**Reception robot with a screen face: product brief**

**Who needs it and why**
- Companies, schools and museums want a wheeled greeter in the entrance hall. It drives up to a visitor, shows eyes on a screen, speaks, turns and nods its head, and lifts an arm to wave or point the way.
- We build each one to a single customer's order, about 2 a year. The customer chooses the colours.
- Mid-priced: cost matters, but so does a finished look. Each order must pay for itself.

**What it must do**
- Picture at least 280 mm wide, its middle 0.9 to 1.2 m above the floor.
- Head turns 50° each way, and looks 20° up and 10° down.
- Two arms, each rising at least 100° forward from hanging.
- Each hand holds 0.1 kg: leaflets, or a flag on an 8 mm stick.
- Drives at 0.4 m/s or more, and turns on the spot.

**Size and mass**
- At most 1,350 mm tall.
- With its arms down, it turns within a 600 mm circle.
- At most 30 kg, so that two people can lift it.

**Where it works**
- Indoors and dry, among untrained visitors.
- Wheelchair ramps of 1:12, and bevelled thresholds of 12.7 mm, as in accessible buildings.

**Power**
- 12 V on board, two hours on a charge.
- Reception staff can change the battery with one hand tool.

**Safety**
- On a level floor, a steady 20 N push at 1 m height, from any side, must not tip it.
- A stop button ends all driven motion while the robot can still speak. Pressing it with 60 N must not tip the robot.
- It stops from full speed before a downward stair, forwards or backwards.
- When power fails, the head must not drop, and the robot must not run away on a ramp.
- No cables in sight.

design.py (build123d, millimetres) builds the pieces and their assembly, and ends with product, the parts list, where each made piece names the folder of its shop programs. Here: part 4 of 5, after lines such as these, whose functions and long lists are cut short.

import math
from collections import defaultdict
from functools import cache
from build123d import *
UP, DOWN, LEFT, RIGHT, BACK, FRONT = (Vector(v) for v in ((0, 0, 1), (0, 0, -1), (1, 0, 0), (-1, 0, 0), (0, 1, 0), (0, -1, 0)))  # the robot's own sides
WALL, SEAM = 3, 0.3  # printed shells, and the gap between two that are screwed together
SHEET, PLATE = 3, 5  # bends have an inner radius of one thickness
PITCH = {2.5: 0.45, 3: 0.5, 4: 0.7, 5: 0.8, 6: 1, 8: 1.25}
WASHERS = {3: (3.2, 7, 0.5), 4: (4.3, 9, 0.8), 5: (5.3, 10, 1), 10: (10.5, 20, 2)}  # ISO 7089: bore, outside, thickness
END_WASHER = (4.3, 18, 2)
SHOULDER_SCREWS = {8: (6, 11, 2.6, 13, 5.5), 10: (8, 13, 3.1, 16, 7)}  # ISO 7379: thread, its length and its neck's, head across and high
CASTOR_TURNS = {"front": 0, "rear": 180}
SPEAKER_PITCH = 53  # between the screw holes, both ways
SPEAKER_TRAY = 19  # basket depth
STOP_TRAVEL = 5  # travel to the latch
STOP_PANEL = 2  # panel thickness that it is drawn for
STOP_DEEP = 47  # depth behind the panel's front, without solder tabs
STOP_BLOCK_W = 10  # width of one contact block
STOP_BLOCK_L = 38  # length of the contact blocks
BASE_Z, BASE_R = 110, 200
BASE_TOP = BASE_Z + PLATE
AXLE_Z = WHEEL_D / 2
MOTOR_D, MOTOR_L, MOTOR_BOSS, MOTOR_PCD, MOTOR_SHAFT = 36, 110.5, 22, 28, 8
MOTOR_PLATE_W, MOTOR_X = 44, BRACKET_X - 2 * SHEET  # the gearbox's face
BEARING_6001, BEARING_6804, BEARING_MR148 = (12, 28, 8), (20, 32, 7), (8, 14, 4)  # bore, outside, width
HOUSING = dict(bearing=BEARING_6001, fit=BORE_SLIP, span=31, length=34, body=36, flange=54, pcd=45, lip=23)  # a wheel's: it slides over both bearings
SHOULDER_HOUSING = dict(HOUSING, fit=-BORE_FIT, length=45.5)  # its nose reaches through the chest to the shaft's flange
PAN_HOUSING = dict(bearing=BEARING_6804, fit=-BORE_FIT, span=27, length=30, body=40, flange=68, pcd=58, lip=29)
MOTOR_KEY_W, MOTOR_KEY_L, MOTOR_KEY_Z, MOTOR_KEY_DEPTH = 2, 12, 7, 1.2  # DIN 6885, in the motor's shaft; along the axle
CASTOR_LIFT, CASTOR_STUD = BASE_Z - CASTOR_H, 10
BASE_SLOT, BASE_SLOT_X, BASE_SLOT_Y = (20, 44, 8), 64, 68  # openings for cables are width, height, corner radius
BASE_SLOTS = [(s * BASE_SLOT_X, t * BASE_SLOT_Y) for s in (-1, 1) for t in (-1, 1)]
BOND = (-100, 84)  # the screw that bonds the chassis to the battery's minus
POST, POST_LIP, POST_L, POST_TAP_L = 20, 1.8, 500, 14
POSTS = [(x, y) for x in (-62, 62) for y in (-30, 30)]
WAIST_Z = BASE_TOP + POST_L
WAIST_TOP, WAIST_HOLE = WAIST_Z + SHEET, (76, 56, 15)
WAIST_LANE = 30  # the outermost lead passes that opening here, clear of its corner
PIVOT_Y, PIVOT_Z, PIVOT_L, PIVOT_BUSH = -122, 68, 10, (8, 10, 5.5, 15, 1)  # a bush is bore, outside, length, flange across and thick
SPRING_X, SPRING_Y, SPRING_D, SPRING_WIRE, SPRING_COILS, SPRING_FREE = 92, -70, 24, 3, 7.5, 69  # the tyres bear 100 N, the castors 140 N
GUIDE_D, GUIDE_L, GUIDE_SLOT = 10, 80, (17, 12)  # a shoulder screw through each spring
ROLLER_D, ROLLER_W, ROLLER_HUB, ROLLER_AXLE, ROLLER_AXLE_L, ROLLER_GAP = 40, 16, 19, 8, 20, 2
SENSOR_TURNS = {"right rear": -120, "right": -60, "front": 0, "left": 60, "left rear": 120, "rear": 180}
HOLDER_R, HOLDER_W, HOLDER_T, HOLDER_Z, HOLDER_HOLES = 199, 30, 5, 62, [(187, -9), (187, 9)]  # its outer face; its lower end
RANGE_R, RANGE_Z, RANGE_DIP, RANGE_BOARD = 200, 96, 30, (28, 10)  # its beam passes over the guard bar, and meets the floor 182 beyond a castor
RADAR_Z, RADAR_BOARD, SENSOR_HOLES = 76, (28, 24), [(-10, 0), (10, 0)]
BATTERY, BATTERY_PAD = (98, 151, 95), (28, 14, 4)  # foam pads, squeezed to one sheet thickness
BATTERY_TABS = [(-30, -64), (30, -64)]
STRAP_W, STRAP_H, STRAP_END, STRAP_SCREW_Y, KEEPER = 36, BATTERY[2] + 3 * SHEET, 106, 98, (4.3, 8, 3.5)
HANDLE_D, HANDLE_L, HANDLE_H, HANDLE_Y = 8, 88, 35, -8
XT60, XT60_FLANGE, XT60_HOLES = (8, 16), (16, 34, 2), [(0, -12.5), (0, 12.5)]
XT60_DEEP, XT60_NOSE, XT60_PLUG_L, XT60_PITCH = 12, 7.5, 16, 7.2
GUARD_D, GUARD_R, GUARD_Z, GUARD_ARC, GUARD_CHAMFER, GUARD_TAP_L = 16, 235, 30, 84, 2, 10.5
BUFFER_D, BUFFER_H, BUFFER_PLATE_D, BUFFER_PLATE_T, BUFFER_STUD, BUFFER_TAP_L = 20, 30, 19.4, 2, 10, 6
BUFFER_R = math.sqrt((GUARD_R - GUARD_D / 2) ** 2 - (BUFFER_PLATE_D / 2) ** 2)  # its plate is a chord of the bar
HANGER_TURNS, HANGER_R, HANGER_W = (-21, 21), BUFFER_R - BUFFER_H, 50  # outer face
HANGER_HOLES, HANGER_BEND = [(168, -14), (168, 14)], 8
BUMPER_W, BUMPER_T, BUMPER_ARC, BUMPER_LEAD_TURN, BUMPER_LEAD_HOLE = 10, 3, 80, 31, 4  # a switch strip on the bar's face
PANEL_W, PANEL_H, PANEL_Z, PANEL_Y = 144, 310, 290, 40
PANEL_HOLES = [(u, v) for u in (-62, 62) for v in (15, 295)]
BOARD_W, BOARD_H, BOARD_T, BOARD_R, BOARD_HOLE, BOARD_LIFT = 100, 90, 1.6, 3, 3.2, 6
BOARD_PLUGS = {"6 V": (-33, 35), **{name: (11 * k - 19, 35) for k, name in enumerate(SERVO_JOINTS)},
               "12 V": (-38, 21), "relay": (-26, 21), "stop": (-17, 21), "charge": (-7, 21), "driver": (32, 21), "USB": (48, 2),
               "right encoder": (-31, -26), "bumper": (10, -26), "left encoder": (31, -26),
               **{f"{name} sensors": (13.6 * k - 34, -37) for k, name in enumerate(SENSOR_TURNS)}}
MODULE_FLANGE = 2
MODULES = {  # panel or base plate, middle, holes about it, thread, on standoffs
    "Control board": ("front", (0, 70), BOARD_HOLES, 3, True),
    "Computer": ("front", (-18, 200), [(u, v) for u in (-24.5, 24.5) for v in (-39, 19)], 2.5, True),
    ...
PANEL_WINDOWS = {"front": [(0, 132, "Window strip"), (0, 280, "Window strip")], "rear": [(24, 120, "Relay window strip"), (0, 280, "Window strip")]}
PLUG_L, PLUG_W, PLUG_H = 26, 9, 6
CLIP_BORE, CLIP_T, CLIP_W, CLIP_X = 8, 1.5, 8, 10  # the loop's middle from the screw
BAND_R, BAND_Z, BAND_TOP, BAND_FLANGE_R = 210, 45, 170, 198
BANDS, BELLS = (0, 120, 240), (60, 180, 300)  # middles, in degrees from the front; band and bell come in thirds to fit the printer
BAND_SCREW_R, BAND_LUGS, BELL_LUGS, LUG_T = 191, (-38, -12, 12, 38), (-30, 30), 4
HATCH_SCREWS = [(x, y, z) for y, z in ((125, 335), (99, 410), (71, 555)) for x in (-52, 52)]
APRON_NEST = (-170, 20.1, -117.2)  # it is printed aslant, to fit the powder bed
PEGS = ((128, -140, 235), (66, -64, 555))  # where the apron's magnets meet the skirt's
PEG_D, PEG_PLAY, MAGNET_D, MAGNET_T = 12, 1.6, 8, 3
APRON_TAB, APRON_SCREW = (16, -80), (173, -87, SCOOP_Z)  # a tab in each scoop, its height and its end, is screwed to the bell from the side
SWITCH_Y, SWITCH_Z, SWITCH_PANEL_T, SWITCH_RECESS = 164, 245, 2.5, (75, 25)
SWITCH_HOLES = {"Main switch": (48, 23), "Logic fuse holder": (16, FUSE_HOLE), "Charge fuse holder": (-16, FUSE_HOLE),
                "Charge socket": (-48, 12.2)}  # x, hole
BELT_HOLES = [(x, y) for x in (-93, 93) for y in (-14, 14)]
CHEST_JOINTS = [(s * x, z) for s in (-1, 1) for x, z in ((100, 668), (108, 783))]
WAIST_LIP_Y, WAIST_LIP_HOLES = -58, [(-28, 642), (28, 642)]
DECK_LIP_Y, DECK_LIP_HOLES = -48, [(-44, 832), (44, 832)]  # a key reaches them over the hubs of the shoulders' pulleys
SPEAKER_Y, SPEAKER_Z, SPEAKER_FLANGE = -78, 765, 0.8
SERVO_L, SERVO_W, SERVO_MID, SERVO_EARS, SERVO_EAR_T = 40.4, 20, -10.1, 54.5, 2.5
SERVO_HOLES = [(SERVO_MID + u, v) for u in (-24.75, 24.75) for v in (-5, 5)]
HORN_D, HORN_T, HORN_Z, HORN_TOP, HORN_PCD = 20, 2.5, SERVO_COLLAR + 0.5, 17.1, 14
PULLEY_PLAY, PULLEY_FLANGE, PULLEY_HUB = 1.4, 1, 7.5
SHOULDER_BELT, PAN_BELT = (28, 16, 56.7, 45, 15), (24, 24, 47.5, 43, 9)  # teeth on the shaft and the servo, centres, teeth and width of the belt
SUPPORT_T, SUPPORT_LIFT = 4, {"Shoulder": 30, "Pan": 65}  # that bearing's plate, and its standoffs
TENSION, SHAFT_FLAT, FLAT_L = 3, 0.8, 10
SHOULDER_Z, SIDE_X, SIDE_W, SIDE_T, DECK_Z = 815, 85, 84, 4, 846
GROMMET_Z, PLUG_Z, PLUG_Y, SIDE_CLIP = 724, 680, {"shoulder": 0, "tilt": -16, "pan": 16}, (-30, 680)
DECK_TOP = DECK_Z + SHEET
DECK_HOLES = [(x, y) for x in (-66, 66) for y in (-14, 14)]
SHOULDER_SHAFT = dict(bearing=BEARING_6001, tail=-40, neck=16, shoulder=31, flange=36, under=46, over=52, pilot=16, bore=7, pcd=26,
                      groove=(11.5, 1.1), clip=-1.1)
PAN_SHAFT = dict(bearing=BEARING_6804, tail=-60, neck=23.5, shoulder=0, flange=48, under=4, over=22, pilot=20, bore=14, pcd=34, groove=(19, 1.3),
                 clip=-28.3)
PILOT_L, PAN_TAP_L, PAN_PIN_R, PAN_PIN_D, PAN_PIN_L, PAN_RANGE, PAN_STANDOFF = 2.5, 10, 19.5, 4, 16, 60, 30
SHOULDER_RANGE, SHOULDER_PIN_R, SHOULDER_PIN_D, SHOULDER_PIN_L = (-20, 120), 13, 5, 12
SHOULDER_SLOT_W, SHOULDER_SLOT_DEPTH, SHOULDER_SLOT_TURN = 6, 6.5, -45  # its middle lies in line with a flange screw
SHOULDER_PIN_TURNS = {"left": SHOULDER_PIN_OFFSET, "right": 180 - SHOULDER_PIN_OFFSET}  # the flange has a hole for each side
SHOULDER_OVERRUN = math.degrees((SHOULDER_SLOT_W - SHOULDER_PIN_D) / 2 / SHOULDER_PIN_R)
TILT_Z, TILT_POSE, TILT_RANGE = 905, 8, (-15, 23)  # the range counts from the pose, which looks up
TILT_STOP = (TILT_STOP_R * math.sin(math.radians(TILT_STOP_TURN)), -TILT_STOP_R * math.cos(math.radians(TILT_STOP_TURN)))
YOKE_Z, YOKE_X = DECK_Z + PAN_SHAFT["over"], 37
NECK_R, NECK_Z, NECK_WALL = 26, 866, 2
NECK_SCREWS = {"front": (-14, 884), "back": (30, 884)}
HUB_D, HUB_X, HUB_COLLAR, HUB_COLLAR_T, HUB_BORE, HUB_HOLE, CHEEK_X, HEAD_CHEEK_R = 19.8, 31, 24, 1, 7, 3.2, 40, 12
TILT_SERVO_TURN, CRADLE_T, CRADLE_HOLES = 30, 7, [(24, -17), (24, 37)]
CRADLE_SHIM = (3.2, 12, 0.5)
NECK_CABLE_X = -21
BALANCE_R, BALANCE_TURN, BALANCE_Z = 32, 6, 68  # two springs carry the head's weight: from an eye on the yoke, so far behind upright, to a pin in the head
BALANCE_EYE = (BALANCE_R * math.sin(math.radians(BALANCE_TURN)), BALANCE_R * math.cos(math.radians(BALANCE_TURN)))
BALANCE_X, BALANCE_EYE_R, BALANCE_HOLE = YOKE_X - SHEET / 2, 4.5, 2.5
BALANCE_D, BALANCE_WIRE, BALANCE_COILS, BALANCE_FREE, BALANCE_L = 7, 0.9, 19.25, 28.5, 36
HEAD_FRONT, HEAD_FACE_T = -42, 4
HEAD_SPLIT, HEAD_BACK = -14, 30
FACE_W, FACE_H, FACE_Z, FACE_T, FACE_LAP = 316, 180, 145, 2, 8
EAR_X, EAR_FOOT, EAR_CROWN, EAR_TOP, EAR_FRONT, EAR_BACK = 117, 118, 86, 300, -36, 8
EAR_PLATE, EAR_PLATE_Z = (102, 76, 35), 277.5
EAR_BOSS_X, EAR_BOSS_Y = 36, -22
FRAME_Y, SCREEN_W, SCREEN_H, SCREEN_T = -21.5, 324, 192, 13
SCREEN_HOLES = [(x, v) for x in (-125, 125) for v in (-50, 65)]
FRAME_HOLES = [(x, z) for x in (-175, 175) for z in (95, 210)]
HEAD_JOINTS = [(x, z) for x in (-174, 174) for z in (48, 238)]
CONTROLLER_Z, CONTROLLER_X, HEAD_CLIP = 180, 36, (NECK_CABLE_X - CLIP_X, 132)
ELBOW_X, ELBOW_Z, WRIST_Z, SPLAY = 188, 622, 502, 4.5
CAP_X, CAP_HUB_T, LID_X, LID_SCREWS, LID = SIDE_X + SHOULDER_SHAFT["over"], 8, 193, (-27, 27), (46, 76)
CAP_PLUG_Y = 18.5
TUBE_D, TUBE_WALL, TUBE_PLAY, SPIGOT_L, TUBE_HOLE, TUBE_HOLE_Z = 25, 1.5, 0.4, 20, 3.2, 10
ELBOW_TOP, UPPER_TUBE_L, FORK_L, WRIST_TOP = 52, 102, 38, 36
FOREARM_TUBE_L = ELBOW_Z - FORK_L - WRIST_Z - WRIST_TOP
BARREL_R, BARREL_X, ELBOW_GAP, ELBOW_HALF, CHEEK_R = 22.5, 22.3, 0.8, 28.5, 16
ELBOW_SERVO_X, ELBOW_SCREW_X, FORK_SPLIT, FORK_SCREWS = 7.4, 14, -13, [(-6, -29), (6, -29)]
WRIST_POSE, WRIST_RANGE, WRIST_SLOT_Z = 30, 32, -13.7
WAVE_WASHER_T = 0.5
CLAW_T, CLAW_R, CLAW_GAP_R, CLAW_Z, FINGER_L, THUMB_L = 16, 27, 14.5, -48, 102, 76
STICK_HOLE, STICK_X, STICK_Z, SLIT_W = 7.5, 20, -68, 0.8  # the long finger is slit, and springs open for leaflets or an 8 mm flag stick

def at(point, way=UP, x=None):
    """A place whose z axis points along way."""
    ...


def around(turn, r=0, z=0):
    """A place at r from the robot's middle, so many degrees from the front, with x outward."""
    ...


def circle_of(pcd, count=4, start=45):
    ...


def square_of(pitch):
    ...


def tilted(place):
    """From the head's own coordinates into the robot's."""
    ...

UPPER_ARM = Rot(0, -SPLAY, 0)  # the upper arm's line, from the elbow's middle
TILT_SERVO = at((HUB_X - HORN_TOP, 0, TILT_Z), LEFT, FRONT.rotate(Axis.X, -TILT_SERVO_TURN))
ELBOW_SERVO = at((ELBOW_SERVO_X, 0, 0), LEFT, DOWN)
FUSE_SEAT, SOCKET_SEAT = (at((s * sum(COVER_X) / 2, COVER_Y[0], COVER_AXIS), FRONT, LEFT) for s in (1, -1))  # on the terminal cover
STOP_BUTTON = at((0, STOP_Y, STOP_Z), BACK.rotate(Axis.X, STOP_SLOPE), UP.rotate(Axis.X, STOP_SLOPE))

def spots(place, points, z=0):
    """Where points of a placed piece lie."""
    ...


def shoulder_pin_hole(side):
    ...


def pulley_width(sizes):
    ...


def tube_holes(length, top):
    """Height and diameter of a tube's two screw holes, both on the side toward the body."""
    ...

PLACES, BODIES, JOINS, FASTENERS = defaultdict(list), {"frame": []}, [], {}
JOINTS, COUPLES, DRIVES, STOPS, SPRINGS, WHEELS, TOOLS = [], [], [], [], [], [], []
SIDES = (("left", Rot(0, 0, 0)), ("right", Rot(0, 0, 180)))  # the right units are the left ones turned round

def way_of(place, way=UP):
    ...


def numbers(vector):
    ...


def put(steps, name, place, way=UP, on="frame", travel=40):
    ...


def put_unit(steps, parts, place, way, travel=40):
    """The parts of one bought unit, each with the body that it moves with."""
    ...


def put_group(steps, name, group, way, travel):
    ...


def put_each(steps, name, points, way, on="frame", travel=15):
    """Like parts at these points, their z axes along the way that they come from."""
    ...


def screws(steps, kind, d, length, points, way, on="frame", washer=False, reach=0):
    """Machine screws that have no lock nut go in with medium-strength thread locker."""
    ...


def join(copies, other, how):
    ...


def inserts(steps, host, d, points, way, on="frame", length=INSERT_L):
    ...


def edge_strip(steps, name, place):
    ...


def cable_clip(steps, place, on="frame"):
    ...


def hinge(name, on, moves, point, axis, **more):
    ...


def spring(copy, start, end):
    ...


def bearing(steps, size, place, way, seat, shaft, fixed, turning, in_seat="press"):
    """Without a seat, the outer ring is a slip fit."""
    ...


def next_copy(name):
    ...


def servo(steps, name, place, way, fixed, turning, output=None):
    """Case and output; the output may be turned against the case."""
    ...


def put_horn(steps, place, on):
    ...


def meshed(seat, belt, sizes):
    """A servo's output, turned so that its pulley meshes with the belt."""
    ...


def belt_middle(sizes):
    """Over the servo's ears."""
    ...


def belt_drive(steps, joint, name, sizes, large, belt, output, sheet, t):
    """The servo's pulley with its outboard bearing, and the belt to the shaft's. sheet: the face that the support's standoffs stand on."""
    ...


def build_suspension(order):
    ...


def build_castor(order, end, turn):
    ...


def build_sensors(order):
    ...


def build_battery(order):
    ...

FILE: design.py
def build_chassis(order):
    put(order, "Base plate", Pos(0, 0, BASE_Z))
    for slot in BASE_SLOTS:
        edge_strip(order, "Base strip", Pos(*slot, BASE_Z))
    for x, y in POSTS:
        put(order, "Post", Pos(x, y, BASE_TOP))
    screws(order, "Cap", 5, 16, [(*p, BASE_Z) for p in POSTS], DOWN)
    put_modules(order, "base")
    screws(order, "Cap", 4, 6, [(*BOND, BASE_TOP)], UP, washer=True)
    put_each(order, "Keeper spacer", [(0, STRAP_SCREW_Y, BASE_TOP)], UP)
    put_each(order, "End washer", [(0, STRAP_SCREW_Y, BASE_TOP + KEEPER[2])], UP)
    screws(order, "Cap", 4, 10, [(0, STRAP_SCREW_Y, BASE_TOP + KEEPER[2] + END_WASHER[2])], UP)
    build_sensors(order)
    for turn in HANGER_TURNS:
        put(order, "Guard hanger", around(turn), DOWN)
        screws(order, "Cap", 5, 10, spots(around(turn), HANGER_HOLES, BASE_Z - PLATE), DOWN)
    steps, buffers = [], [around(turn, BUFFER_R, GUARD_Z) * at((0, 0, 0), RIGHT) for turn in HANGER_TURNS]
    bar = put(steps, "Guard bar", Pos(0, 0, GUARD_Z))
    join([put(steps, "Bumper strip", Pos(0, 0, GUARD_Z), FRONT)], bar, "glue")
    join([put(steps, "Lead sleeve", Pos(0, 0, GUARD_Z), way_of(around(BUMPER_LEAD_TURN), RIGHT), travel=20)], bar, "glue")
    for place in buffers:
        put_unit(steps, [(f"Buffer {part}", "frame") for part in ("stud", "rubber", "nut")], place, way_of(place), 15)
    put_group(order, "guard", steps, FRONT, 60)
    for place in buffers:
        screws(order, "Cap", 6, 10, spots(place, [(0, 0, BUFFER_H + PLATE)]), way_of(place))
    build_suspension(order)
    for end, turn in CASTOR_TURNS.items():
        build_castor(order, end, turn)


PANELS = {"front": at((0, -PANEL_Y, PANEL_Z), FRONT, LEFT), "rear": at((0, PANEL_Y, PANEL_Z), BACK, RIGHT)}


def module_place(name):
    side, middle, _, _, raised = MODULES[name]
    return Pos(*middle, BASE_TOP) if side == "base" else PANELS[side] * Pos(*middle, SHEET + BOARD_LIFT * raised)


def put_modules(steps, side):
    for name, (on, _, pattern, thread, raised) in MODULES.items():
        if on == side:
            place = module_place(name)
            if raised:
                put_each(steps, f"Standoff M{thread}", spots(place, pattern, -BOARD_LIFT), way_of(place))
            put(steps, name, place, way_of(place))
            screws(steps, "Cap", thread, 5 if raised else 6, spots(place, pattern, BOARD_T if raised else MODULE_FLANGE), way_of(place), washer=not raised)


def build_electronics(order):
    for side, place in PANELS.items():
        steps, out = [], way_of(place)
        put(steps, f"{side.title()} panel", place)
        for u, v, strip in PANEL_WINDOWS[side]:
            edge_strip(steps, strip, place * Pos(u, v))
        put_modules(steps, side)
        for point in sorted(spots(place, PANEL_HOLES, -POST_LIP), key=lambda p: p.Z):
            put(order, "Slot nut", at(point, out, UP), UP, travel=round(WAIST_Z - point.Z) + 10)
        put_group(order, f"{side} panel", steps, out, 60)
        screws(order, "Button", 5, 8, spots(place, PANEL_HOLES, SHEET), out)


def build_skirt(order):
    for turn in BANDS:
        put(order, "Base band", Rot(0, 0, turn), way_of(around(turn), LEFT), travel=80)
        screws(order, "Cap", 4, 10, [around(turn + lug, BAND_SCREW_R, BASE_TOP + LUG_T).position for lug in BAND_LUGS], UP, washer=True)
    pegs = [[(s * x, y, z) for s in (1, -1)] for x, y, z in PEGS]
    magnets, locks = [], {way.X: (way * APRON_SCREW[0] + (0, *APRON_SCREW[1:]), way) for way in (LEFT, RIGHT)}
    for name, turn, sockets in zip(("Bell left", "Bell rear", "Bell right"), BELLS, (pegs[0][:1], [], pegs[0][1:])):
        steps, feet = [], [around(turn + lug, BAND_SCREW_R, BAND_TOP).position for lug in BELL_LUGS]
        shell = put(steps, name, Location())
        inserts(steps, shell, 4, feet, DOWN)
        if sockets:
            magnets += put_each(steps, "Magnet", [(x, y + MAGNET_T, z) for x, y, z in sockets], FRONT, travel=50)
            join(magnets[-1:], shell, "glue")
            seat, way = locks[math.copysign(1, sockets[0][0])]
            inserts(steps, shell, 4, [seat], way)
        else:
            inserts(steps, shell, 4, HATCH_SCREWS[:2], BACK)
            for part, (x, _) in SWITCH_HOLES.items():
                put_each(steps, part, [(x, SWITCH_Y, SWITCH_Z)], BACK, travel=60)
                put_each(steps, f"{part} nut", [(x, SWITCH_Y - SWITCH_PANEL_T, SWITCH_Z)], FRONT, travel=45)
        put_group(order, name.lower(), steps, way_of(around(turn), LEFT), 120)
        screws(order, "Cap", 4, 10, [p - UP * LUG_T for p in feet], DOWN, washer=True)
    steps = []
    shell = put(steps, "Upper skirt", Location())
    inserts(steps, shell, 4, [(*p, WAIST_Z) for p in BELT_HOLES], UP)
    inserts(steps, shell, 4, HATCH_SCREWS[2:], BACK)
    magnets += put_each(steps, "Magnet", [(x, y + MAGNET_T, z) for x, y, z in pegs[1]], FRONT, travel=50)
    join(magnets[-2:], shell, "glue")
    put_group(order, "upper skirt", steps, UP, 260)
    put(order, "Waist deck", Location())
    edge_strip(order, "Waist strip", Pos(0, 0, WAIST_Z))
    put(order, "Waist belt", Location(), travel=60)
    screws(order, "Cap", 4, 14, [(*p, WAIST_TOP + LUG_T) for p in BELT_HOLES], UP, washer=True)
    put(order, "Rear hatch", Location(), BACK, travel=100)
    screws(order, "Button", 4, 10, [(x, y + LUG_T, z) for x, y, z in HATCH_SCREWS], BACK, washer=True)
    build_battery(order)
    steps = []
    apron = put(steps, "Apron", Rot(*APRON_NEST).inverse())
    catches = put_each(steps, "Magnet", [(x, y - MAGNET_T, z) for pair in pegs for x, y, z in pair], BACK)
    join(catches, apron, "glue")
    JOINS.extend([a, b, "magnet"] for a, b in zip(catches, magnets))
    put_group(order, "apron", steps, FRONT, 150)
    for seat, way in locks.values():
        screws(order, "Button", 4, 10, [seat + way * WALL], way, washer=True)


def build_spindle(size, unit, names, place, on):
    """The steps that put two bearings and their spacer into a housing."""
    steps, inward, width = [], way_of(place), unit["bearing"][2]
    seat, shaft = put(steps, names[0], place), next_copy(f"{names[1]} shaft")
    bearing(steps, size, place * Pos(0, 0, unit["span"] - width), -inward, seat, shaft, "frame", on)
    put(steps, f"{names[1]} spacer", place * Pos(0, 0, width), -inward, on)
    bearing(steps, size, place, -inward, seat, shaft, "frame", on)
    return steps


PLUGS = {  # where each servo's own lead meets its extension; x points to the servo
    **{f"{side} shoulder": turn * at((SIDE_X - SIDE_T, PLUG_Y["shoulder"], PLUG_Z), RIGHT, UP) for side, turn in SIDES},
    **{name: at((SIDE_X - SIDE_T, PLUG_Y[name], PLUG_Z), RIGHT, UP) for name in ("tilt", "pan")},
    **{f"{side} elbow": turn * at((CAP_X + CAP_HUB_T, CAP_PLUG_Y, SHOULDER_Z), LEFT, DOWN) for side, turn in SIDES},
}
CHEST_CLIP, FRAME_CLIP = SIDES[1][1] * at((SIDE_X - SIDE_T, *SIDE_CLIP), RIGHT,
                                          BACK), tilted(at((HEAD_CLIP[0], FRAME_Y + SHEET, HEAD_CLIP[1]), BACK, LEFT))


def servo_plug(steps, name, host, on="frame"):
    join([put(steps, "Servo plug", PLUGS[name], way_of(PLUGS[name]), on, 65)], host, "glue")


def build_shoulder(order, side, turn):
    steps, arm, joint = [], f"{side} arm", f"{side} shoulder"
    place = turn * at((SIDE_X, 0, SHOULDER_Z), LEFT, DOWN)
    out, forward = way_of(place), -1 if side == "left" else 1  # the way that the arm rises, about the shaft's own axis
    plate = put(steps, "Side plate", turn)
    put(steps, "Grommet", turn * at((SIDE_X, 0, GROMMET_Z), RIGHT), out, travel=10)
    for name in [joint, *["tilt", "pan"] * (side == "left")]:
        servo_plug(steps, name, plate)
    if side == "right":
        cable_clip(steps, CHEST_CLIP)
    clocked = place * Rot(0, 0, SHOULDER_PIN_TURNS[side] + forward * sum(SHOULDER_RANGE) / 2 - SHOULDER_SLOT_TURN)
    spindle = build_spindle("6001", SHOULDER_HOUSING, ("Shoulder housing", "Shoulder"), clocked, arm)
    shaft = put(spindle, "Shoulder shaft", place, out, arm, 90)
    pin = put(spindle, "Shoulder stop pin", place * Pos(*shoulder_pin_hole(side), SHOULDER_SHAFT["over"] - SHOULDER_PIN_L), out, arm, 15)
    join([pin], shaft, "press")
    put(spindle, "Circlip 12", place * Pos(0, 0, -1), -out, arm)
    put_group(steps, f"{side} spindle", spindle, out, 40)
    screws(steps, "Cap", 4, 10, spots(place, circle_of(HOUSING["pcd"]), -SIDE_T), -out)
    belt = place * Pos(0, 0, SERVO_EAR_T - belt_middle(SHOULDER_BELT))
    hub = belt * Pos(0, 0, -PULLEY_HUB - pulley_width(SHOULDER_BELT) / 2)
    large = put(steps, "Shoulder pulley", hub, -out, arm)
    for flat in (way_of(hub, LEFT), way_of(hub, BACK)):
        screws(steps, "Set", 4, 6, [hub.position + out * PULLEY_HUB / 2 + flat * (BEARING_6001[0] / 2 - SHAFT_FLAT + 6)], flat, arm)
    seat = turn * at((SIDE_X + SERVO_EAR_T, 0, SHOULDER_Z - SHOULDER_BELT[2]), RIGHT, BACK)
    output = meshed(seat, belt, SHOULDER_BELT)
    motor = servo(steps, "Servo", seat, out, "frame", f"{joint} servo", output)
    screws(steps, "Cap", 3, 12, spots(seat, SERVO_HOLES), out)
    put_each(steps, "Lock nut M3", spots(seat, SERVO_HOLES, SERVO_EAR_T + SIDE_T), -out, travel=7)
    belt_drive(steps, joint, "Shoulder", SHOULDER_BELT, large, belt, output, turn * at((SIDE_X - SIDE_T, 0, SHOULDER_Z - SHOULDER_BELT[2]), LEFT, BACK), SIDE_T)
    put_group(order, f"{side} shoulder unit", steps, UP, 40)
    screws(order, "Cap", 5, 16, spots(turn, [p for p in POSTS if p[0] > 0], WAIST_TOP + SIDE_T), UP)
    hinge(joint, "frame", arm, place.position, RIGHT, range=list(SHOULDER_RANGE))  # the controller keeps a raised hand off the head
    STOPS.extend({"joint": joint, "at": round(end + s * SHOULDER_OVERRUN, 1), "between": [pin, spindle[0]["put"][0]]} for end, s in zip(SHOULDER_RANGE, (-1, 1)))
    DRIVES.append({"joint": joint, "by": motor, "rated": 1.6, "peak": 4.9, "speed": 45, "brake": False})


def build_pan(order):
    steps, place, origin = [], at((0, 0, DECK_Z), DOWN, BACK), Pos(0, 0, DECK_Z)
    put(steps, "Shoulder deck", Location())
    put_group(steps, "pan bearings", build_spindle("6804", PAN_HOUSING, ("Pan housing", "Pan"), place, "neck"), DOWN, 40)
    screws(steps, "Button", 4, 8, [(*p, DECK_TOP) for p in circle_of(PAN_HOUSING["pcd"])], UP)
    spindle = []
    shaft = put(spindle, "Pan shaft", origin, on="neck")
    pin = put(spindle, "Stop pin", Pos(0, -PAN_PIN_R, DECK_Z + 0.5), DOWN, "neck", 12)
    join([pin], shaft, "press")
    put_group(steps, "pan shaft", spindle, UP, 65)
    put(steps, "Circlip 20", place * Pos(0, 0, PAN_HOUSING["span"]), DOWN, "neck")
    belt = place * Pos(0, 0, PAN_STANDOFF + belt_middle(PAN_BELT))
    hub = belt * Pos(0, 0, -PULLEY_HUB - pulley_width(PAN_BELT) / 2)
    large = put(steps, "Pan pulley", hub, DOWN, "neck")
    screws(steps, "Set", 4, 6, spots(hub, [(0, BEARING_6804[0] / 2 - SHAFT_FLAT + 6, PULLEY_HUB / 2)]), LEFT, "neck")
    seat = at((0, PAN_BELT[2], DECK_Z - PAN_STANDOFF), DOWN, LEFT)
    put_each(steps, "Servo standoff", spots(seat, SERVO_HOLES, -PAN_STANDOFF), DOWN)
    screws(steps, "Button", 3, 10, spots(seat, SERVO_HOLES, -PAN_STANDOFF - SHEET), UP)
    output = meshed(seat, belt, PAN_BELT)
    motor = servo(steps, "Servo", seat, DOWN, "frame", "pan servo", output)
    screws(steps, "Cap", 3, 10, spots(seat, SERVO_HOLES, SERVO_EAR_T), DOWN)
    belt_drive(steps, "pan", "Pan", PAN_BELT, large, belt, output, seat * Pos(0, 0, -PAN_STANDOFF), SHEET)
    put_group(order, "pan unit", steps, UP, 70)
    screws(order, "Button", 4, 8, [(*p, DECK_TOP) for p in DECK_HOLES], UP, washer=True)
    hinge("pan", "frame", "neck", (0, 0, DECK_Z), UP, range=[-PAN_RANGE, PAN_RANGE])
    DRIVES.append({"joint": "pan", "by": motor, "rated": 0.95, "peak": 2.8, "speed": 60, "brake": False})


SPEAKER = at((0, SPEAKER_Y + SPEAKER_FLANGE, SPEAKER_Z), FRONT, LEFT)


def build_chest(order):
    steps, joints = [], [(x, 0, z) for x, z in CHEST_JOINTS]
    mounts = [Vector(x, WAIST_LIP_Y, z) for x, z in WAIST_LIP_HOLES] + [Vector(x, DECK_LIP_Y, z) for x, z in DECK_LIP_HOLES]
    shell = put(steps, "Chest front", Location())
    inserts(steps, shell, 4, joints + mounts, BACK)
    join([put(steps, "Grille", Location(), FRONT)], shell, "glue")
    put_unit(steps, [(f"Speaker {part}", "frame") for part in ("frame", "magnet", "cone", "terminals")], SPEAKER, BACK)
    screws(steps, "Tapping", 2.9, 6.5, spots(SPEAKER, square_of(SPEAKER_PITCH)), BACK)
    put_group(order, "chest front", steps, FRONT, 100)
    screws(order, "Cap", 4, 10, [p + BACK * SHEET for p in mounts], BACK, washer=True, reach=150)  # through the frame
    steps, out = [], way_of(STOP_BUTTON)
    put(steps, "Chest back", Location())
    put_unit(steps, [("Stop body", "frame"), ("Stop head", "stop head")], STOP_BUTTON, out)
    put(steps, "Stop nut", STOP_BUTTON * Pos(0, 0, STOP_PANEL - WALL), -out)
    put(steps, "Stop contacts", STOP_BUTTON, -out)
    JOINTS.append({"name": "stop button", "type": "slide", "on": "frame", "moves": "stop head", "at": numbers(STOP_BUTTON.position),
                   "axis": numbers(-out), "range": [0, STOP_TRAVEL]})
    put_group(order, "chest back", steps, BACK, 100)
    screws(order, "Cap", 4, 12, [(x, 5, z) for x, _, z in joints], BACK)


def build_neck(order):
    yoke = put(order, "Neck yoke", Location(), on="neck")
    screws(order, "Button", 4, 10, [(*p, YOKE_Z + SHEET) for p in circle_of(PAN_SHAFT["pcd"])], UP, "neck")
    put_each(order, "Cradle shim", [(*p, YOKE_Z + SHEET) for p in CRADLE_HOLES], UP, "neck")
    steps = []
    put(steps, "Servo cradle", Location(), on="neck")
    tilt_horn = at(TILT_SERVO.position, LEFT, way_of(tilted(Location()), BACK))
    motor = servo(steps, "Servo", TILT_SERVO, LEFT, "neck", "head", tilt_horn)
    screws(steps, "Tapping", 2.9, 9.5, spots(TILT_SERVO, SERVO_HOLES, SERVO_EAR_T), LEFT, "neck")
    put_horn(steps, tilt_horn, "head")
    put_group(order, "tilt servo", steps, UP, 70)
    screws(order, "Cap", 3, 10, [(*p, YOKE_Z + SHEET + CRADLE_SHIM[2] + PLATE) for p in CRADLE_HOLES], UP, "neck", washer=True)
    for way in (LEFT, RIGHT):
        join(put_each(order, "Tilt bush", [way * YOKE_X + UP * TILT_Z], way, "neck"), yoke, "press")
    for way in (LEFT, RIGHT):
        put(order, "Tilt hub", tilted(at(way * HUB_X, way, BACK)), way, "head")
    put(order, "Head frame", tilted(Location()), UP, "head")
    for way in (LEFT, RIGHT):
        screws(order, "Button", 3, 16, spots(tilted(at(way * (CHEEK_X + SHEET), way, BACK)), circle_of(HORN_PCD)), way, "head")
    put_each(order, "Lock nut M3", spots(tilted(at(RIGHT * HUB_X, RIGHT, BACK)), circle_of(HORN_PCD)), LEFT, "head", 6)
    for way in (LEFT, RIGHT):
        tail = tilted(Pos(way * CHEEK_X + Vector(0, *TILT_STOP))).position
        put(order, "Thin nut M4", at(tail, -way), BACK, "head")
        screws(order, "Button", 4, 10, [tail + way * SHEET], way, "head")
    for way in (LEFT, RIGHT):
        eye, pin = way * BALANCE_X + Vector(0, BALANCE_EYE[0], TILT_Z + BALANCE_EYE[1]), spots(tilted(Pos(way * BALANCE_X)), [(0, 0, BALANCE_Z)])[0]
        screws(order, "Button", 3, 16, [pin + way * (CHEEK_X + SHEET - BALANCE_X)], way, "head")
        spring(put(order, "Head spring", at(eye, pin - eye), BACK, "neck", 20), ("neck", eye), ("head", eye + (pin - eye).normalized() * BALANCE_L))
        put_each(order, "Lock nut M3", [pin - way * (BALANCE_D / 2 + 0.5)], -way, "head", 8)
    for (side, (y, z)), way in zip(NECK_SCREWS.items(), (FRONT, BACK)):
        put(order, f"Neck {side}", Location(), way, "neck", 60)
        for out in (LEFT, RIGHT):
            screws(order, "Button", 3, 6, [out * (YOKE_X + SEAM + NECK_WALL) + Vector(0, y, z)], out, "neck")
    hinge("tilt", "neck", "head", (0, 0, TILT_Z), LEFT, range=list(TILT_RANGE))  # here and at the pan, the stop lies just past the controller's range
    DRIVES.append({"joint": "tilt", "by": motor, "rated": 1, "peak": 3, "speed": 30, "brake": False})


def build_head(order):
    origin, ahead, behind = tilted(Location()), way_of(tilted(Location()), FRONT), way_of(tilted(Location()), BACK)
    facing = lambda x, y, z, way=FRONT: tilted(at((x, y, z), way, LEFT))
    seats = lambda points, y: spots(origin, [(x, y, z) for x, z in points])
    put(order, "Screen", facing(0, FRAME_Y, FACE_Z), ahead, "head")
    screws(order, "Cap", 3, 8, seats([(x, FACE_Z + v) for x, v in SCREEN_HOLES], FRAME_Y + SHEET), behind, "head")
    put(order, "Face controller", facing(0, FRAME_Y + SHEET, CONTROLLER_Z, BACK), behind, "head")
    screws(order, "Cap", 3, 5, seats([(-CONTROLLER_X, CONTROLLER_Z), (CONTROLLER_X, CONTROLLER_Z)], FRAME_Y + SHEET + MODULE_FLANGE), behind, "head")
    cable_clip(order, FRAME_CLIP, "head")
    steps, inside = [], HEAD_FRONT + HEAD_FACE_T + FACE_T
    shell = put(steps, "Head front", origin, on="head")
    inserts(steps, shell, 3, seats(FRAME_HOLES, FRAME_Y) + seats(HEAD_JOINTS, HEAD_SPLIT), behind, "head")
    join([put(steps, "Face panel", facing(0, inside, FACE_Z), behind, "head")], shell, "glue")  # an elastic bond of neutral-cure silicone: pane and shell grow differently
    for x, name in ((EAR_X, "Camera"), (-EAR_X, "Microphone")):
        join([put(steps, f"{name} plate", facing(x, EAR_FRONT + FACE_T, EAR_PLATE_Z), ahead, "head")], shell, "glue")
        put(steps, name, facing(x, EAR_BOSS_Y, EAR_PLATE_Z, BACK), behind, "head")
        screws(steps, "Tapping", 2.9, 9.5, seats([(x + s * EAR_BOSS_X, EAR_PLATE_Z) for s in (-1, 1)], EAR_BOSS_Y + BOARD_T), behind, "head")
    put_group(order, "face", steps, ahead, 50)
    screws(order, "Cap", 3, 8, seats(FRAME_HOLES, FRAME_Y + SHEET), behind, "head", washer=True)
    put(order, "Head back", origin, behind, "head", 60)
    screws(order, "Cap", 3, 10, seats(HEAD_JOINTS, HEAD_SPLIT + 4), behind, "head")


def build_arm(order, side, turn):
    steps, arm, forearm, hand = [], f"{side} arm", f"{side} forearm", f"{side} hand"
    elbow, wrist, cap = turn * Pos(ELBOW_X, 0, ELBOW_Z), Pos(way_of(turn, LEFT) * ELBOW_X + UP * WRIST_Z), turn * Pos(0, 0, SHOULDER_Z)
    out, seat = way_of(turn, LEFT), elbow * ELBOW_SERVO
    housing_copy = put(steps, "Elbow housing", elbow, on=arm)
    motor = servo(steps, "Elbow servo", seat, out, arm, forearm)
    put(steps, "Elbow cover", elbow, out, arm)
    screws(steps, "Tapping", 2.9, 13, spots(seat, SERVO_HOLES, ELBOW_SCREW_X - ELBOW_SERVO_X), out, arm)
    put_horn(steps, seat, forearm)
    idler = elbow * at((-BARREL_X, 0, 0), RIGHT)
    pin = put(steps, "Idler pin", idler, -out, arm)
    join([pin], housing_copy, "glue")
    bearing(steps, "MR148", idler * Pos(0, 0, ELBOW_GAP), -out, next_copy("Elbow cheek"), pin, forearm, arm, "glue")
    fork = put(steps, "Elbow fork", elbow, out, forearm, 60)
    screws(steps, "Flat", 3, 8, spots(elbow, [(ELBOW_HALF, *p) for p in circle_of(HORN_PCD)]), out, forearm)
    put(steps, "Elbow cheek", elbow, -out, forearm)
    screws(steps, "Tapping", 2.9, 13, spots(elbow, [(FORK_SPLIT - WALL, *p) for p in FORK_SCREWS]), -out, forearm)
    tube = turn * Pos(ELBOW_X, 0, WRIST_Z + WRIST_TOP)
    lower = put(steps, "Forearm tube", tube, DOWN, forearm)
    bulb = put(steps, "Wrist", wrist, DOWN, forearm)
    join([fork, bulb], lower, "glue")
    screws(steps, "Tapping", 2.9, 9.5, spots(tube, [(-TUBE_D / 2, 0, z) for z, _ in tube_holes(FOREARM_TUBE_L, 0)]), -out, forearm)
    inserts(steps, bulb, 4, spots(wrist, [(0, -CLAW_T / 2, 0)]), BACK, forearm, 8)
    insert = steps[-1]["put"][0]
    pose = WRIST_POSE * (side == "right")
    claw = put(steps, "Claw", Pos(wrist.position) * turn * Rot(0, pose, 0), DOWN, hand)
    washer, = put_each(steps, "Washer M4", spots(wrist, [(0, CLAW_T / 2, 0)]), BACK, forearm, 25)
    put_each(steps, "Wave washer M4", spots(wrist, [(0, CLAW_T / 2 + WASHERS[4][2], 0)]), BACK, forearm, 25)
    clamp = screws(steps, "Cap", 4, 25, spots(wrist, [(0, CLAW_T / 2 + WASHERS[4][2] + WAVE_WASHER_T, 0)]), BACK, forearm)
    join(clamp, insert, "glue")  # high-strength thread locker: the claw turns under the screw and leaves it as set
    tube = elbow * UPPER_ARM * Pos(0, 0, ELBOW_TOP)
    upper = put(steps, "Upper arm tube", tube, way_of(tube), arm)
    cap_copy = put(steps, "Shoulder cap", cap, way_of(tube), arm)
    join([housing_copy, cap_copy], upper, "glue")
    servo_plug(steps, f"{side} elbow", cap_copy, arm)
    screws(steps, "Tapping", 2.9, 9.5, spots(tube, [(-TUBE_D / 2, 0, TUBE_HOLE_Z)]), way_of(tube, RIGHT), arm)
    screws(steps, "Tapping", 2.9, 9.5, spots(tube, [(-TUBE_D / 2 - WALL - 1, 0, UPPER_TUBE_L - TUBE_HOLE_Z)]), way_of(tube, RIGHT), arm)
    put_group(order, arm, steps, out, 40)
    screws(order, "Cap", 4, 14, spots(cap, [(CAP_X + CAP_HUB_T, *p) for p in circle_of(SHOULDER_SHAFT["pcd"])]), out, arm, washer=True)
    put(order, "Cap lid", cap, out, arm)
    screws(order, "Tapping", 2.9, 13, spots(cap, [(LID_X + WALL, 0, z) for z in LID_SCREWS]), out, arm)
    hinge(f"{side} elbow", arm, forearm, elbow.position, RIGHT, range=[0, 100])  # either way the fork meets the bulb before the servo's travel ends
    hinge(f"{side} wrist", forearm, hand, wrist.position, way_of(turn, BACK), range=[-WRIST_RANGE - pose, WRIST_RANGE - pose], holds_by=[washer, claw])
    STOPS.extend({"joint": f"{side} wrist", "at": angle, "between": [claw, bulb]} for angle in JOINTS[-1]["range"])
    DRIVES.append({"joint": f"{side} elbow", "by": motor, "rated": 0.36, "peak": 1.08, "speed": 60, "brake": False})
    TOOLS.append({"on": claw, "at": numbers(spots(PLACES["Claw"][-1], [(STICK_X, 0, STICK_Z)])[0]), "payload_kg": 0.1})


def build_robot():
    order = []
    build_chassis(order)
    build_electronics(order)
    build_skirt(order)
    for side, turn in SIDES:
        build_shoulder(order, side, turn)
    build_pan(order)
    build_chest(order)
    build_neck(order)
    build_head(order)
    for side, turn in SIDES:
        build_arm(order, side, turn)
    return order


# Cables. The battery's wiring and the 6 V feed, the loudspeaker and servo leads and the stop button's link are single cores

BEND = 3.2  # radius, in diameters
LOW_WINDOW, HIGH_WINDOW = (PANEL_Z + window[1] for window in PANEL_WINDOWS["front"])
BORE_TOP, BORE_END = YOKE_Z + 5, DECK_Z + PAN_SHAFT["tail"]
CORE, EXTENSION, LEAD_EXIT = 1.2, 3.2, (SERVO_MID + SERVO_L / 2, 0, -22.7)  # of a servo's lead


def to(**coordinates):
    """The next corner: the last one, with these coordinates changed."""
    return lambda last: Vector([coordinates.get(name, value) for name, value in zip("xyz", last)])


def cable(d, colour, *way):
    """Straight runs with round bends. A body's name among the corners says what carries those that follow."""
    on, corners = "frame", []
    for item in way:
        if isinstance(item, str):
            on = item
        else:
            corners.append((on, item(corners[-1][1]) if callable(item) else Vector(item)))
    runs = [(b - a).normalized() for (_, a), (_, b) in zip(corners, corners[1:])]
    through = [(*corners[0], runs[0])]
    for (on, point), before, after in zip(corners[1:], runs, runs[1:]):
        reach = BEND * d * math.tan(math.radians(before.get_angle(after)) / 2)
        through += [(on, point - before * reach, before), (on, point + after * reach, after)] if reach > 0.2 else [(on, point, after)]
    through.append((*corners[-1], runs[-1]))
    return {"d": d, "finish": f"{colour} rubber", "through": [[on, numbers(point), numbers(run)] for on, point, run in through]}


def terminal(name, u, v, height):
    return spots(module_place(name), [(u, v, height)])[0]


def plug(name, y):
    """A lead's start on the control board, and its first corner."""
    return terminal("Control board", *BOARD_PLUGS[name], BOARD_T), to(y=y)

def power_cables():
    minus, plus = (Vector(x, y, BASE_TOP + SHEET + BATTERY[2] + 4) for x, y in BATTERY_TABS)  # on insulated receptacles
    fuse, socket = (seat.position + UP * BASE_TOP for seat in (FUSE_SEAT, SOCKET_SEAT))
    contact = lambda s, y: socket + (0, y, s * XT60_PITCH / 2)
    switch, logic_fuse, charge_fuse, charge = (Vector(x, SWITCH_Y, SWITCH_Z) for x, _ in SWITCH_HOLES.values())
    charger = lambda u, v: terminal("Charge controller", u, v, 20)
    (u, v), plug_end = BOARD_PLUGS["6 V"], -XT60_FLANGE[2] - XT60_PLUG_L
    return [
        cable(3.2, "red", plus, to(y=-47), to(x=fuse.X, z=fuse.Z + 2), fuse + (0, 38, 2)),
        cable(3.2, "red", fuse + (-7.5, 26, 0), to(x=socket.X, z=contact(1, 0).Z), contact(1, XT60_DEEP)),
        cable(3.2, "black", minus, to(z=contact(-1, 0).Z), contact(-1, XT60_DEEP)),
        cable(3.2, "red", contact(1, plug_end), to(y=-126), to(z=264), to(y=30), to(x=switch.X + 5, y=118, z=272), to(z=249), switch + (5, -25, 4)),
        cable(3.2, "red", switch + (5, -25, -4), to(y=100), to(x=31, y=84, z=330), to(z=400), terminal("Relay", -7, -8, 24)),
        cable(3.2, "red", terminal("Relay", 7, -9, 24), to(y=82), to(x=4, z=298), to(y=57), terminal("Motor driver", -4, -30, 8)),
        cable(3.2, "red", terminal("Relay", 7, -2, 24), to(y=80), to(z=430), to(y=52), terminal("Servo converter", -17, -29, 9)),
        cable(3.2, "black", contact(-1, plug_end), to(y=-133), to(z=270), to(y=20), to(x=-4, y=57, z=280), terminal("Motor driver", 4, -30, 8)),
        cable(3.2, "black", terminal("Motor driver", 4, -25, 15.6), to(y=78), to(x=4, z=430), to(y=52), terminal("Servo converter", -4, -29, 9)),
        cable(2.4, "red", charger(24, 18), to(z=196), to(x=switch.X - 5, y=126), to(z=SWITCH_Z - 4), switch + (-5, -25, -4)),
        cable(2.4, "red", switch + (-5, -25, 4), to(y=128), to(z=266), to(x=logic_fuse.X, y=142), logic_fuse + (0, -22, 7.5)),
        cable(2.4, "red", logic_fuse - (0, 38, 0), to(y=96), to(x=-20, y=86, z=330), to(z=400), to(y=76, z=480), to(x=-36, y=70, z=538), to(y=52),
              terminal("Logic converter", 23, 10, 9)),
        cable(2.4, "black", terminal("Servo converter", 38, 20, 9), to(x=-48), to(z=517), terminal("Logic converter", 23, -11, 9)),
        *(cable(2.4, colour, charge + (s * 3, -18, -2), to(y=126), to(z=190), to(x=charger(s * 8, 18).X, y=charger(0, 18).Y, z=160), charger(s * 8, 18))
          for colour, s in (("red", 1), ("black", -1))),
        cable(2.4, "red", charger(20, -18), to(z=160), to(x=charge_fuse.X, y=108, z=200), to(z=SWITCH_Z), charge_fuse - (0, 38, 0)),
        cable(3.2, "red", charge_fuse + (0, -30, 7.5), to(z=278), to(x=switch.X + 5, y=144), switch + (5, -20, 9.8)),
        cable(3.2, "black", charger(0, -18), to(z=200), to(x=-30, y=96, z=270), to(x=-9, y=57, z=295), terminal("Motor driver", 9, -30, 8)),
        cable(3.2, "green", charger(-20, -18), to(z=155), to(x=BOND[0] + 4, y=BOND[1]), to(z=BASE_TOP + WASHERS[4][2])),  # bonds the chassis
        cable(4.5, "grey", *plug("12 V", -76), to(z=LOW_WINDOW - 4), to(y=58), to(x=-55, z=450), to(z=528), terminal("Logic converter", 23, 0, 15)),
        *(cable(3.6, colour, terminal("Control board", u + s * 2.5, v, BOARD_T), to(y=-68), to(z=LOW_WINDOW + 2), to(y=52),
                terminal("Servo converter", -u - s * 2.5, -29, 9)) for colour, s in (("red", 1), ("black", -1))),  # 2.5 mm2 each
        cable(3.5, "grey", terminal("Logic converter", -8, 16, 9), to(z=HIGH_WINDOW), to(y=10), to(z=LOW_WINDOW), to(y=-68), to(z=459),
              terminal("Computer", 26, -31, 4.8)),
    ]


def signal_cables():
    stop, = spots(STOP_BUTTON, [(0, -STOP_BLOCK_L / 2, 8 - STOP_DEEP)])
    return [
        cable(3, "grey", *plug("driver", -64), to(z=LOW_WINDOW), to(y=-8), to(x=-14, y=25, z=398), to(y=70), to(x=-10, z=372),
              terminal("Motor driver", 5, 27, 9.6)),
        cable(2.5, "black", *plug("relay", -72), to(z=LOW_WINDOW - 3), to(y=88), to(x=24, z=415), terminal("Relay", 0, 7, 24)),
        cable(2.5, "black", terminal("Relay", -7, 7, 24), to(y=90), to(x=42, z=330), to(y=106, z=200), to(x=55, y=145, z=170),
              terminal("Brake relay", 0, 10, 32)),  # its coil, in parallel
        cable(2.5, "yellow", *plug("stop", -72), to(z=LOW_WINDOW), to(y=20), to(z=630), to(x=-45, y=45, z=670), to(z=760), to(y=stop.Y),
              to(z=stop.Z), stop),  # with a loop, so that the chest's back can be laid aside
        cable(1.5, "yellow", *spots(STOP_BUTTON, [(s * STOP_BLOCK_W / 2, STOP_BLOCK_L / 2 + out, 8 - STOP_DEEP)
                for s, out in ((1, -6), (1, 7), (-1, 7), (-1, -6))])),
        cable(2.5, "yellow", *plug("charge", -72), to(z=LOW_WINDOW), to(y=0), to(z=278), to(x=-40, y=60), to(x=SWITCH_HOLES["Charge socket"][0], y=110, z=248),
              (SWITCH_HOLES["Charge socket"][0], SWITCH_Y - 18, SWITCH_Z + 3)),
        cable(3.5, "black", terminal("Computer", 19, 44.5, 7), to(z=550), to(x=64, y=-50, z=540), to(y=-54, z=362),
              terminal("Control board", *BOARD_PLUGS["USB"], 5)),
        cable(2.5, "grey", terminal("Computer", -24.5, -8, 10.1), to(y=-70), to(x=25), terminal("Amplifier", -10, -8, 7.6)),
        *(cable(1.5, colour, terminal("Amplifier", 10 + 2 * s, 15, 7), to(z=520), to(x=31 + 2 * s, y=-64, z=540), to(z=HIGH_WINDOW), to(y=-8),
                to(z=650), to(y=-40, z=685), to(x=3 * s, y=-57, z=718),
                *spots(SPEAKER, [(3 * s, -29.5, -SPEAKER_TRAY - 1.2)])) for colour, s in (("red", 1), ("black", -1))),
    ]


def base_cables():
    cables, plug_x, plug_z, under = [], MOTOR_X - MOTOR_L + 5, AXLE_Z - 17, BASE_Z - 12
    for side, s in (("left", 1), ("right", -1)):
        pole, y = terminal("Brake relay", 8 * s, -9, 32), BASE_SLOT_Y - 4 - 5 * s
        cables.append(cable(4, "black", "carrier", (s * plug_x, 8, plug_z), to(y=y), "frame", to(x=BASE_SLOT_X, z=75), to(z=150), to(x=pole.X, y=95, z=185),
                            to(y=pole.Y), pole))
        cables.append(cable(4, "black", pole + (0, 9, 0), to(z=185), to(x=s * 16, y=104, z=225), to(y=84, z=275), to(y=57, z=295),
                            terminal("Motor driver", -s * 16, -30, 8)))
        cables.append(cable(3, "grey", *plug(f"{side} encoder", 6 - BASE_SLOT_Y), to(x=s * BASE_SLOT_X), to(z=85), "carrier",
                            to(x=s * plug_x, y=-30, z=plug_z), to(y=-8)))
    for name, turn in SENSOR_TURNS.items():
        holder, s = around(turn), math.copysign(1, turn or -1)
        if abs(turn) > 90:
            lane = 4 * (name == "rear")
            way = (*plug(f"{name} sensors", lane - 68), to(x=s * (82 + lane)), to(y=-46, z=260), to(z=170), to(y=40),
                   to(x=s * BASE_SLOT_X, y=BASE_SLOT_Y + 12 + lane), to(z=under))
        elif turn:
            way = (*plug(f"{name} sensors", -84), to(x=s * BASE_SLOT_X), to(z=under), to(x=s * SPRING_X, y=-92))
        else:
            way = (*plug(f"{name} sensors", -76), to(x=s * BASE_SLOT_X), to(z=under), to(x=0, y=-112))
        cables.append(cable(3, "grey", *way, *spots(holder, [(176, 0, under), (176, 0, RADAR_Z - 2), (HOLDER_R - 4, 0, RADAR_Z - 2)])))
        cables.append(cable(2, "grey", *spots(holder, [(HOLDER_R - 4, 0, RADAR_Z + 3), (186, 0, RADAR_Z + 3), (186, 0, RANGE_Z), (RANGE_R, 0, RANGE_Z)])))
    cables.append(cable(2.5, "black", *plug("bumper", -76), to(x=BASE_SLOT_X), to(z=under - 4),
                        *spots(around(BUMPER_LEAD_TURN), [(180, 0, under - 4), (180, 0, GUARD_Z), (GUARD_R + GUARD_D / 2, 0, GUARD_Z)])))
    return cables


def extension(name, *way):
    """From the control board, up through the waist, to the plug of a servo's own lead. An elbow's gets its socket's shell after it is threaded through the shaft."""
    return cable(EXTENSION, "grey", *plug(name, -66), to(z=LOW_WINDOW), to(y=-20), to(x=min(BOARD_PLUGS[name][0], WAIST_LANE), z=WAIST_TOP + 12), *way,
                 *spots(PLUGS[name], [(-PLUG_L / 2 - 21, 0), (-PLUG_L / 2, 0)], PLUG_H / 2))


def servo_lead(name, on, *way):
    """Three cores side by side, from the plug on. A stretch is the direction of the lead's width, and its corners."""
    way = (on, (BACK, spots(PLUGS[name], [(PLUG_L / 2, 0), (PLUG_L / 2 + 9, 0)], PLUG_H / 2)), *way)
    core = lambda k: [corner for item in way for corner in ([item] if isinstance(item, str) else [Vector(p) + item[0] * k * CORE for p in item[1]])]
    return [cable(CORE, colour, *core(k)) for k, colour in ((-1, "brown"), (0, "red"), (1, "orange"))]


def arm_cables(side, turn):
    shoulder, elbow = turn * Pos(0, 0, SHOULDER_Z), turn * Pos(ELBOW_X, 0, ELBOW_Z)
    x, z, arm = SIDE_X + SERVO_EAR_T - LEAD_EXIT[2], SHOULDER_Z - SHOULDER_BELT[2], f"{side} arm"
    round_servo = [(-42, -1, -12.5), (-33.4, -1, -14), (-33.4, 11.2, -14), (14.4, 11.2, -14), (14.4, 0, LEAD_EXIT[2]), LEAD_EXIT]
    return [
        extension(f"{side} shoulder"),
        *servo_lead(f"{side} shoulder", "frame", (BACK, spots(turn, [(68, 0, 712), (68, 0, GROMMET_Z), (x, 0, GROMMET_Z)])),
                    (LEFT, spots(turn, [(x, 20, z - 16), (x, 20, z), (x, LEAD_EXIT[0], z)]))),
        extension(f"{side} elbow", *spots(shoulder, [(34, 0, -125), (34, 0, 0), (62, 0, 0)]), arm,
                  *spots(shoulder, [(170, 0, 0), (170, CAP_PLUG_Y, PLUG_L / 2 + 21)])),
        *servo_lead(f"{side} elbow", arm, (BACK, spots(elbow * UPPER_ARM, [(0, 7, 170), (0, 7, 150), (0, 0, 110)])),
                    (LEFT, spots(elbow * UPPER_ARM, [(0, 0, 85), (0, 0, 52)])),
                    (LEFT, spots(elbow * ELBOW_SERVO, round_servo))),
    ]


def head_cables():
    head = lambda *points: spots(tilted(Location()), points)
    y, low, high, loop = FRAME_Y + SHEET + CLIP_BORE / 2 + CLIP_T, CONTROLLER_Z - 24, CONTROLLER_Z + 24, CLIP_BORE / 2 + CLIP_T

    def through_neck(lane):
        """Clipped in the chest and in the head; between the clips it twists in the pan shaft, passes the tilt servo, and bends across the tilt axis."""
        clipped = sorted(spots(CHEST_CLIP, [(CLIP_X - lane, v, loop) for v in (-22, 22)]), key=lambda p: p.Z)
        return (to(z=WAIST_TOP + 10), *clipped, to(x=-1, y=lane, z=750), to(z=BORE_END), "neck", to(z=BORE_TOP), to(x=NECK_CABLE_X, z=890),
                "head", *head((NECK_CABLE_X, lane, 14), (NECK_CABLE_X - lane, lane, 60), (NECK_CABLE_X - lane, y, 105), (NECK_CABLE_X - lane, y, low)))

    tilt_way = spots(TILT_SERVO, [(6, 17, LEAD_EXIT[2]), (17, 10, LEAD_EXIT[2]), (17, 0, LEAD_EXIT[2]), LEAD_EXIT])
    pan_exit = spots(PLACES["Servo"][2], [(38, 0, LEAD_EXIT[2]), LEAD_EXIT])
    return [
        extension("pan", to(x=20, y=0, z=640)),
        *servo_lead("pan", "frame", (BACK, [(38, PAN_BELT[2], 735), *pan_exit])),
        extension("tilt", to(x=0, y=-32, z=646), to(x=60)),
        *servo_lead("tilt", "frame", (BACK, [(3.5, -3, 750), (3.5, -3, BORE_END)]), "neck", (BACK, [(3.5, -3, BORE_TOP + 3)]), (LEFT, tilt_way)),
        cable(4, "grey", terminal("Logic converter", 6, 16, 9), to(z=HIGH_WINDOW), to(y=12), *through_neck(1.9)),
        cable(3.5, "black", terminal("Computer", 2, 44.5, 7), to(z=HIGH_WINDOW), to(y=4), *through_neck(-2.1)),
        cable(2, "grey", "head", *head((0, y + 7, low), (0, y + 7, FACE_Z - 37), (0, FRAME_Y + 8, FACE_Z - 37))),
        *(cable(3, "black", "head", *head((s * 20, y, high), (s * 20, y, 230), (s * (EAR_X - 18), -18, 240),
                                          (s * (EAR_X - 18), -18, EAR_PLATE_Z - 3))) for s in (-1, 1)),
    ]


def lay_cables():
    return power_cables() + signal_cables() + base_cables() + [c for side, turn in SIDES for c in arm_cables(side, turn)] + head_cables()


GREEN, WHITE = "#2fa851 paint", "#f4f3f5 paint"
MADE = {  # material, finish, names
    ("PA12", GREEN): ("Base band", "Bell left", "Bell right", "Bell rear", "Upper skirt", "Rear hatch", "Waist belt", "Neck front", "Neck back",
                      "Head front", "Head back",
                      "Shoulder cap", "Cap lid", "Elbow housing", "Elbow cover", "Elbow fork", "Elbow cheek", "Wrist"),
    ("PA12", WHITE): ("Apron", "Chest front", "Chest back", "Claw"),
    ("PA12", "#6f9486 paint"): ("Grille",),
    ("PA12", "white plastic"): ("Servo cradle", "Terminal cover"),
    ("PA12", "black paint"): ("Sensor holder",),
    ("acrylic", "clear"): ("Face panel",),
    ("acrylic", "white plastic"): ("Camera plate", "Microphone plate"),
    ("aluminium 5052-H32", "aluminium"): ("Wheel bracket", "Motor plate", "Battery tray", "Battery strap", "Front panel", "Rear panel", "Waist deck",
                                          "Side plate", "Shoulder deck", "Shoulder support", "Pan support", "Neck yoke", "Head frame"),
    ("aluminium 5052-H32", "black paint"): ("Left roller hanger", "Right roller hanger", "Castor fork"),
    ("mild steel S235", "black paint"): ("Base plate", "Wheel carrier"),
    ("structural steel S355", "black paint"): ("Guard hanger",),
    ("aluminium 6061-T6", "aluminium"): ("Bearing housing", "Shoulder housing", "Pan housing", "Pan shaft", "Shoulder spacer", "Pan spacer", "Tilt hub",
                                         "Idler pin", "Pulley journal", "Shoulder servo pulley", "Pan servo pulley", "Guard bar"),
    ("aluminium 6063-T6", "aluminium"): ("Post",),
    ("aluminium 6063-T6", WHITE): ("Upper arm tube", "Forearm tube"),
    ("stainless steel 303", "stainless steel"): ("Wheel axle",),
    ("alloy steel 42CrMo4", "blackened steel"): ("Shoulder shaft",),
    ("spring steel", "steel"): ("Wheel spring", "Head spring"),
    ("FR4", "green plastic"): ("Control board",),
}


def bought(name, material, finish, grams, *threads, **more):
    return {"bought": name, "material": material, "finish": finish, "grams": grams, **({"threads": list(threads)} if threads else {}), **more}


def thread(d, start, end, point=(0, 0), male=False, pitch=None):
    return {"male": male, "d": d, "pitch": pitch or PITCH[d], "from": [*point, start], "to": [*point, end]}


def standoff(d, length, stud, grams):
    name = f"male-female hexagon standoff M{d} x {length} + {stud}, brass"
    return bought(name, "brass", "brass", grams, thread(d, length, length - min(length - 1, 10)), thread(d, 0, -stud, male=True))


def shoulder_screw(d, length, grams):
    size, reach, neck, *_ = SHOULDER_SCREWS[d]
    return bought(f"shoulder screw {d} x {length}, M{size}, ISO 7379, 12.9", "alloy steel 12.9", "blackened steel", grams, thread(size, -neck, -reach, male=True))


def panel_part(name, key, grams, d, pitch, depth):
    return {key: bought(name, "pa6", "black plastic", grams, thread(d, 0, 1 - depth, male=True, pitch=pitch)),
            f"{key} nut": bought(name, "pa6", "black plastic", 2, thread(d, 0, 4, pitch=pitch))}


MOTOR = "planetary gear motor 36 mm, 12 V, 60 rpm, 3 N m, 2 A, encoder, shaft 8 with keyway"
SERVO_BUS = "serial bus, reports position, load and temperature, overload cut-out"
SERVO = f"hobby servo standard 65 g, digital, 270 deg, 3 N m at 6 V, {SERVO_BUS}"
ELBOW_SERVO_NAME = f"hobby servo standard 55 g, metal gears, 270 deg, 1.08 N m at 6 V, {SERVO_BUS}"
CASTOR = "double omni castor wheel 50 x 30, polyurethane rollers, two ball bearings on a sleeve of bore 8, 30 kg"
BATTERY_PLUG = "keyed two-pole power connector XT60, 30 A: panel socket with sunk contacts, and cable plug"
WHEEL = "robot drive wheel 150 x 30, rubber tyre on a dished aluminium hub, bore 12 with keyway"
STOP = "emergency stop button 22 mm, 40 mm head, twist release, 2 NC"
BUFFER = "rubber buffer mount 20 x 30 M6, stud 10 mm and tapped hole"
LOUDSPEAKER = "full-range loudspeaker 66 x 66 x 33, 4 ohm, 5 W"
SET_SCREW_HOLE = lambda bore, way: {"male": False, "d": 4, "pitch": PITCH[4], "from": numbers(way * bore / 2 + UP * PULLEY_HUB / 2),
                                    "to": numbers(way * (bore / 2 + 5.5) + UP * PULLEY_HUB / 2)}
BOUGHT = {
    "Wheel motor": bought(MOTOR, "steel and zinc", "steel", 430, *(thread(3, 0, -7, p) for p in circle_of(MOTOR_PCD, start=0))),
    "Wheel motor shaft": bought(MOTOR, "steel", "steel", 10),
    "Wheel": bought(WHEEL, "aluminium", "aluminium", 235),
    "Tyre": bought(WHEEL, "rubber", "black rubber", 185),
    "Key": bought("parallel key DIN6885 A 4 x 4 x 16, steel C45", "steel C45", "steel", 2),
    "Motor key": bought(f"parallel key DIN6885 A 2 x 2 x {MOTOR_KEY_L}, steel C45", "steel C45", "steel", 0.4),
    "End washer": bought("shaft end washer 4.3 x 18 x 2", "steel", "zinc steel", 4),
    "Castor sleeve": bought(CASTOR, "steel", "steel", 10),
    "Castor wheel": bought(CASTOR, "polyurethane on pa6", "black rubber", 40),
    "Castor spacer": bought("aluminium round spacer M8 x 12, plain, outside 14", "aluminium", "aluminium", 3),
    "Castor standoff": standoff(5, CASTOR_LIFT, CASTOR_STUD, 18),
    "Roller": bought("solid wheel 40 x 16, bore 8, hub 19, plain bearing, rubber on a nylon centre, 25 kg", "rubber", "black rubber", 18),
    "Roller axle": shoulder_screw(ROLLER_AXLE, ROLLER_AXLE_L, 15),
    "Pivot screw": shoulder_screw(PIVOT_BUSH[0], PIVOT_L, 11),
    "Pivot bush": bought("flanged plain bush 8 x 10 x 5.5, flange 15, plastic", "acetal (POM)", "grey plastic", 0.4),
    "Spring guide": shoulder_screw(GUIDE_D, GUIDE_L, 64),
    "Bump stop": bought("rubber tube 9.6 x 16, 70 Shore A, cut to 58 mm", "rubber EPDM", "black rubber", 8),
    "Droop stop": bought("rubber washer 9.6 x 20 x 6, 70 Shore A", "rubber EPDM", "black rubber", 1.7),
    "Bumper strip": bought("pressure-sensitive switch strip 10 wide, self-adhesive, 340 long, normally open with 8k2 end resistor", "TPE", "#d6d8d8 plastic", 12),
    "Lead sleeve": bought("rubber tube 5 x 12, cut to 33 mm, one end hollowed to fit a 16 mm bar", "rubber EPDM", "black rubber", 3),
    "Buffer stud": bought(BUFFER, "zinc steel", "zinc steel", 7, thread(6, 0, -BUFFER_STUD, male=True)),
    "Buffer rubber": bought(BUFFER, "rubber", "black rubber", 9),
    "Buffer nut": bought(BUFFER, "zinc steel", "zinc steel", 6, thread(6, BUFFER_H, BUFFER_H - BUFFER_TAP_L)),
    "Slot nut": bought("T-slot nut for profile 20 x 20, slot 6, M5, steel", "mild steel", "zinc steel", 2, thread(5, 1.2, -3.4)),
    "Standoff M3": standoff(3, BOARD_LIFT, 6, 1.4),
    "Standoff M2.5": standoff(2.5, BOARD_LIFT, 6, 1),
    "Servo standoff": bought("brass hexagon standoff M3 x 30, tapped through", "brass", "brass", 5, thread(3, 0, PAN_STANDOFF)),
    **{f"{name} standoff": bought(f"brass hexagon standoff M3 x {lift}, tapped through", "brass", "brass", round(lift / 6), thread(3, 0, lift))
       for name, lift in SUPPORT_LIFT.items()},
    "Battery handle": bought("bow handle 8 round, 88 centres, 35 high, M4", "aluminium", "aluminium", 18,
                             *(thread(4, 0, 10, (0, s * HANDLE_L / 2)) for s in (-1, 1))),
    "Thumb screw": bought("knurled thumb screw M5 x 8 with collar, DIN 464", "steel", "zinc steel", 15, thread(5, 0, -8, male=True)),
    "Keeper spacer": bought("round spacer M4 x 3.5, bore 4.3, outside 8, steel", "steel", "zinc steel", 1),
    "Battery": bought("sealed lead-acid battery 12 V 12 Ah, 151 x 98 x 95, 6.3 mm tabs", "lead in ABS", "black plastic", 3900),
    "Battery socket": bought(BATTERY_PLUG, "pa6", "yellow plastic", 7),
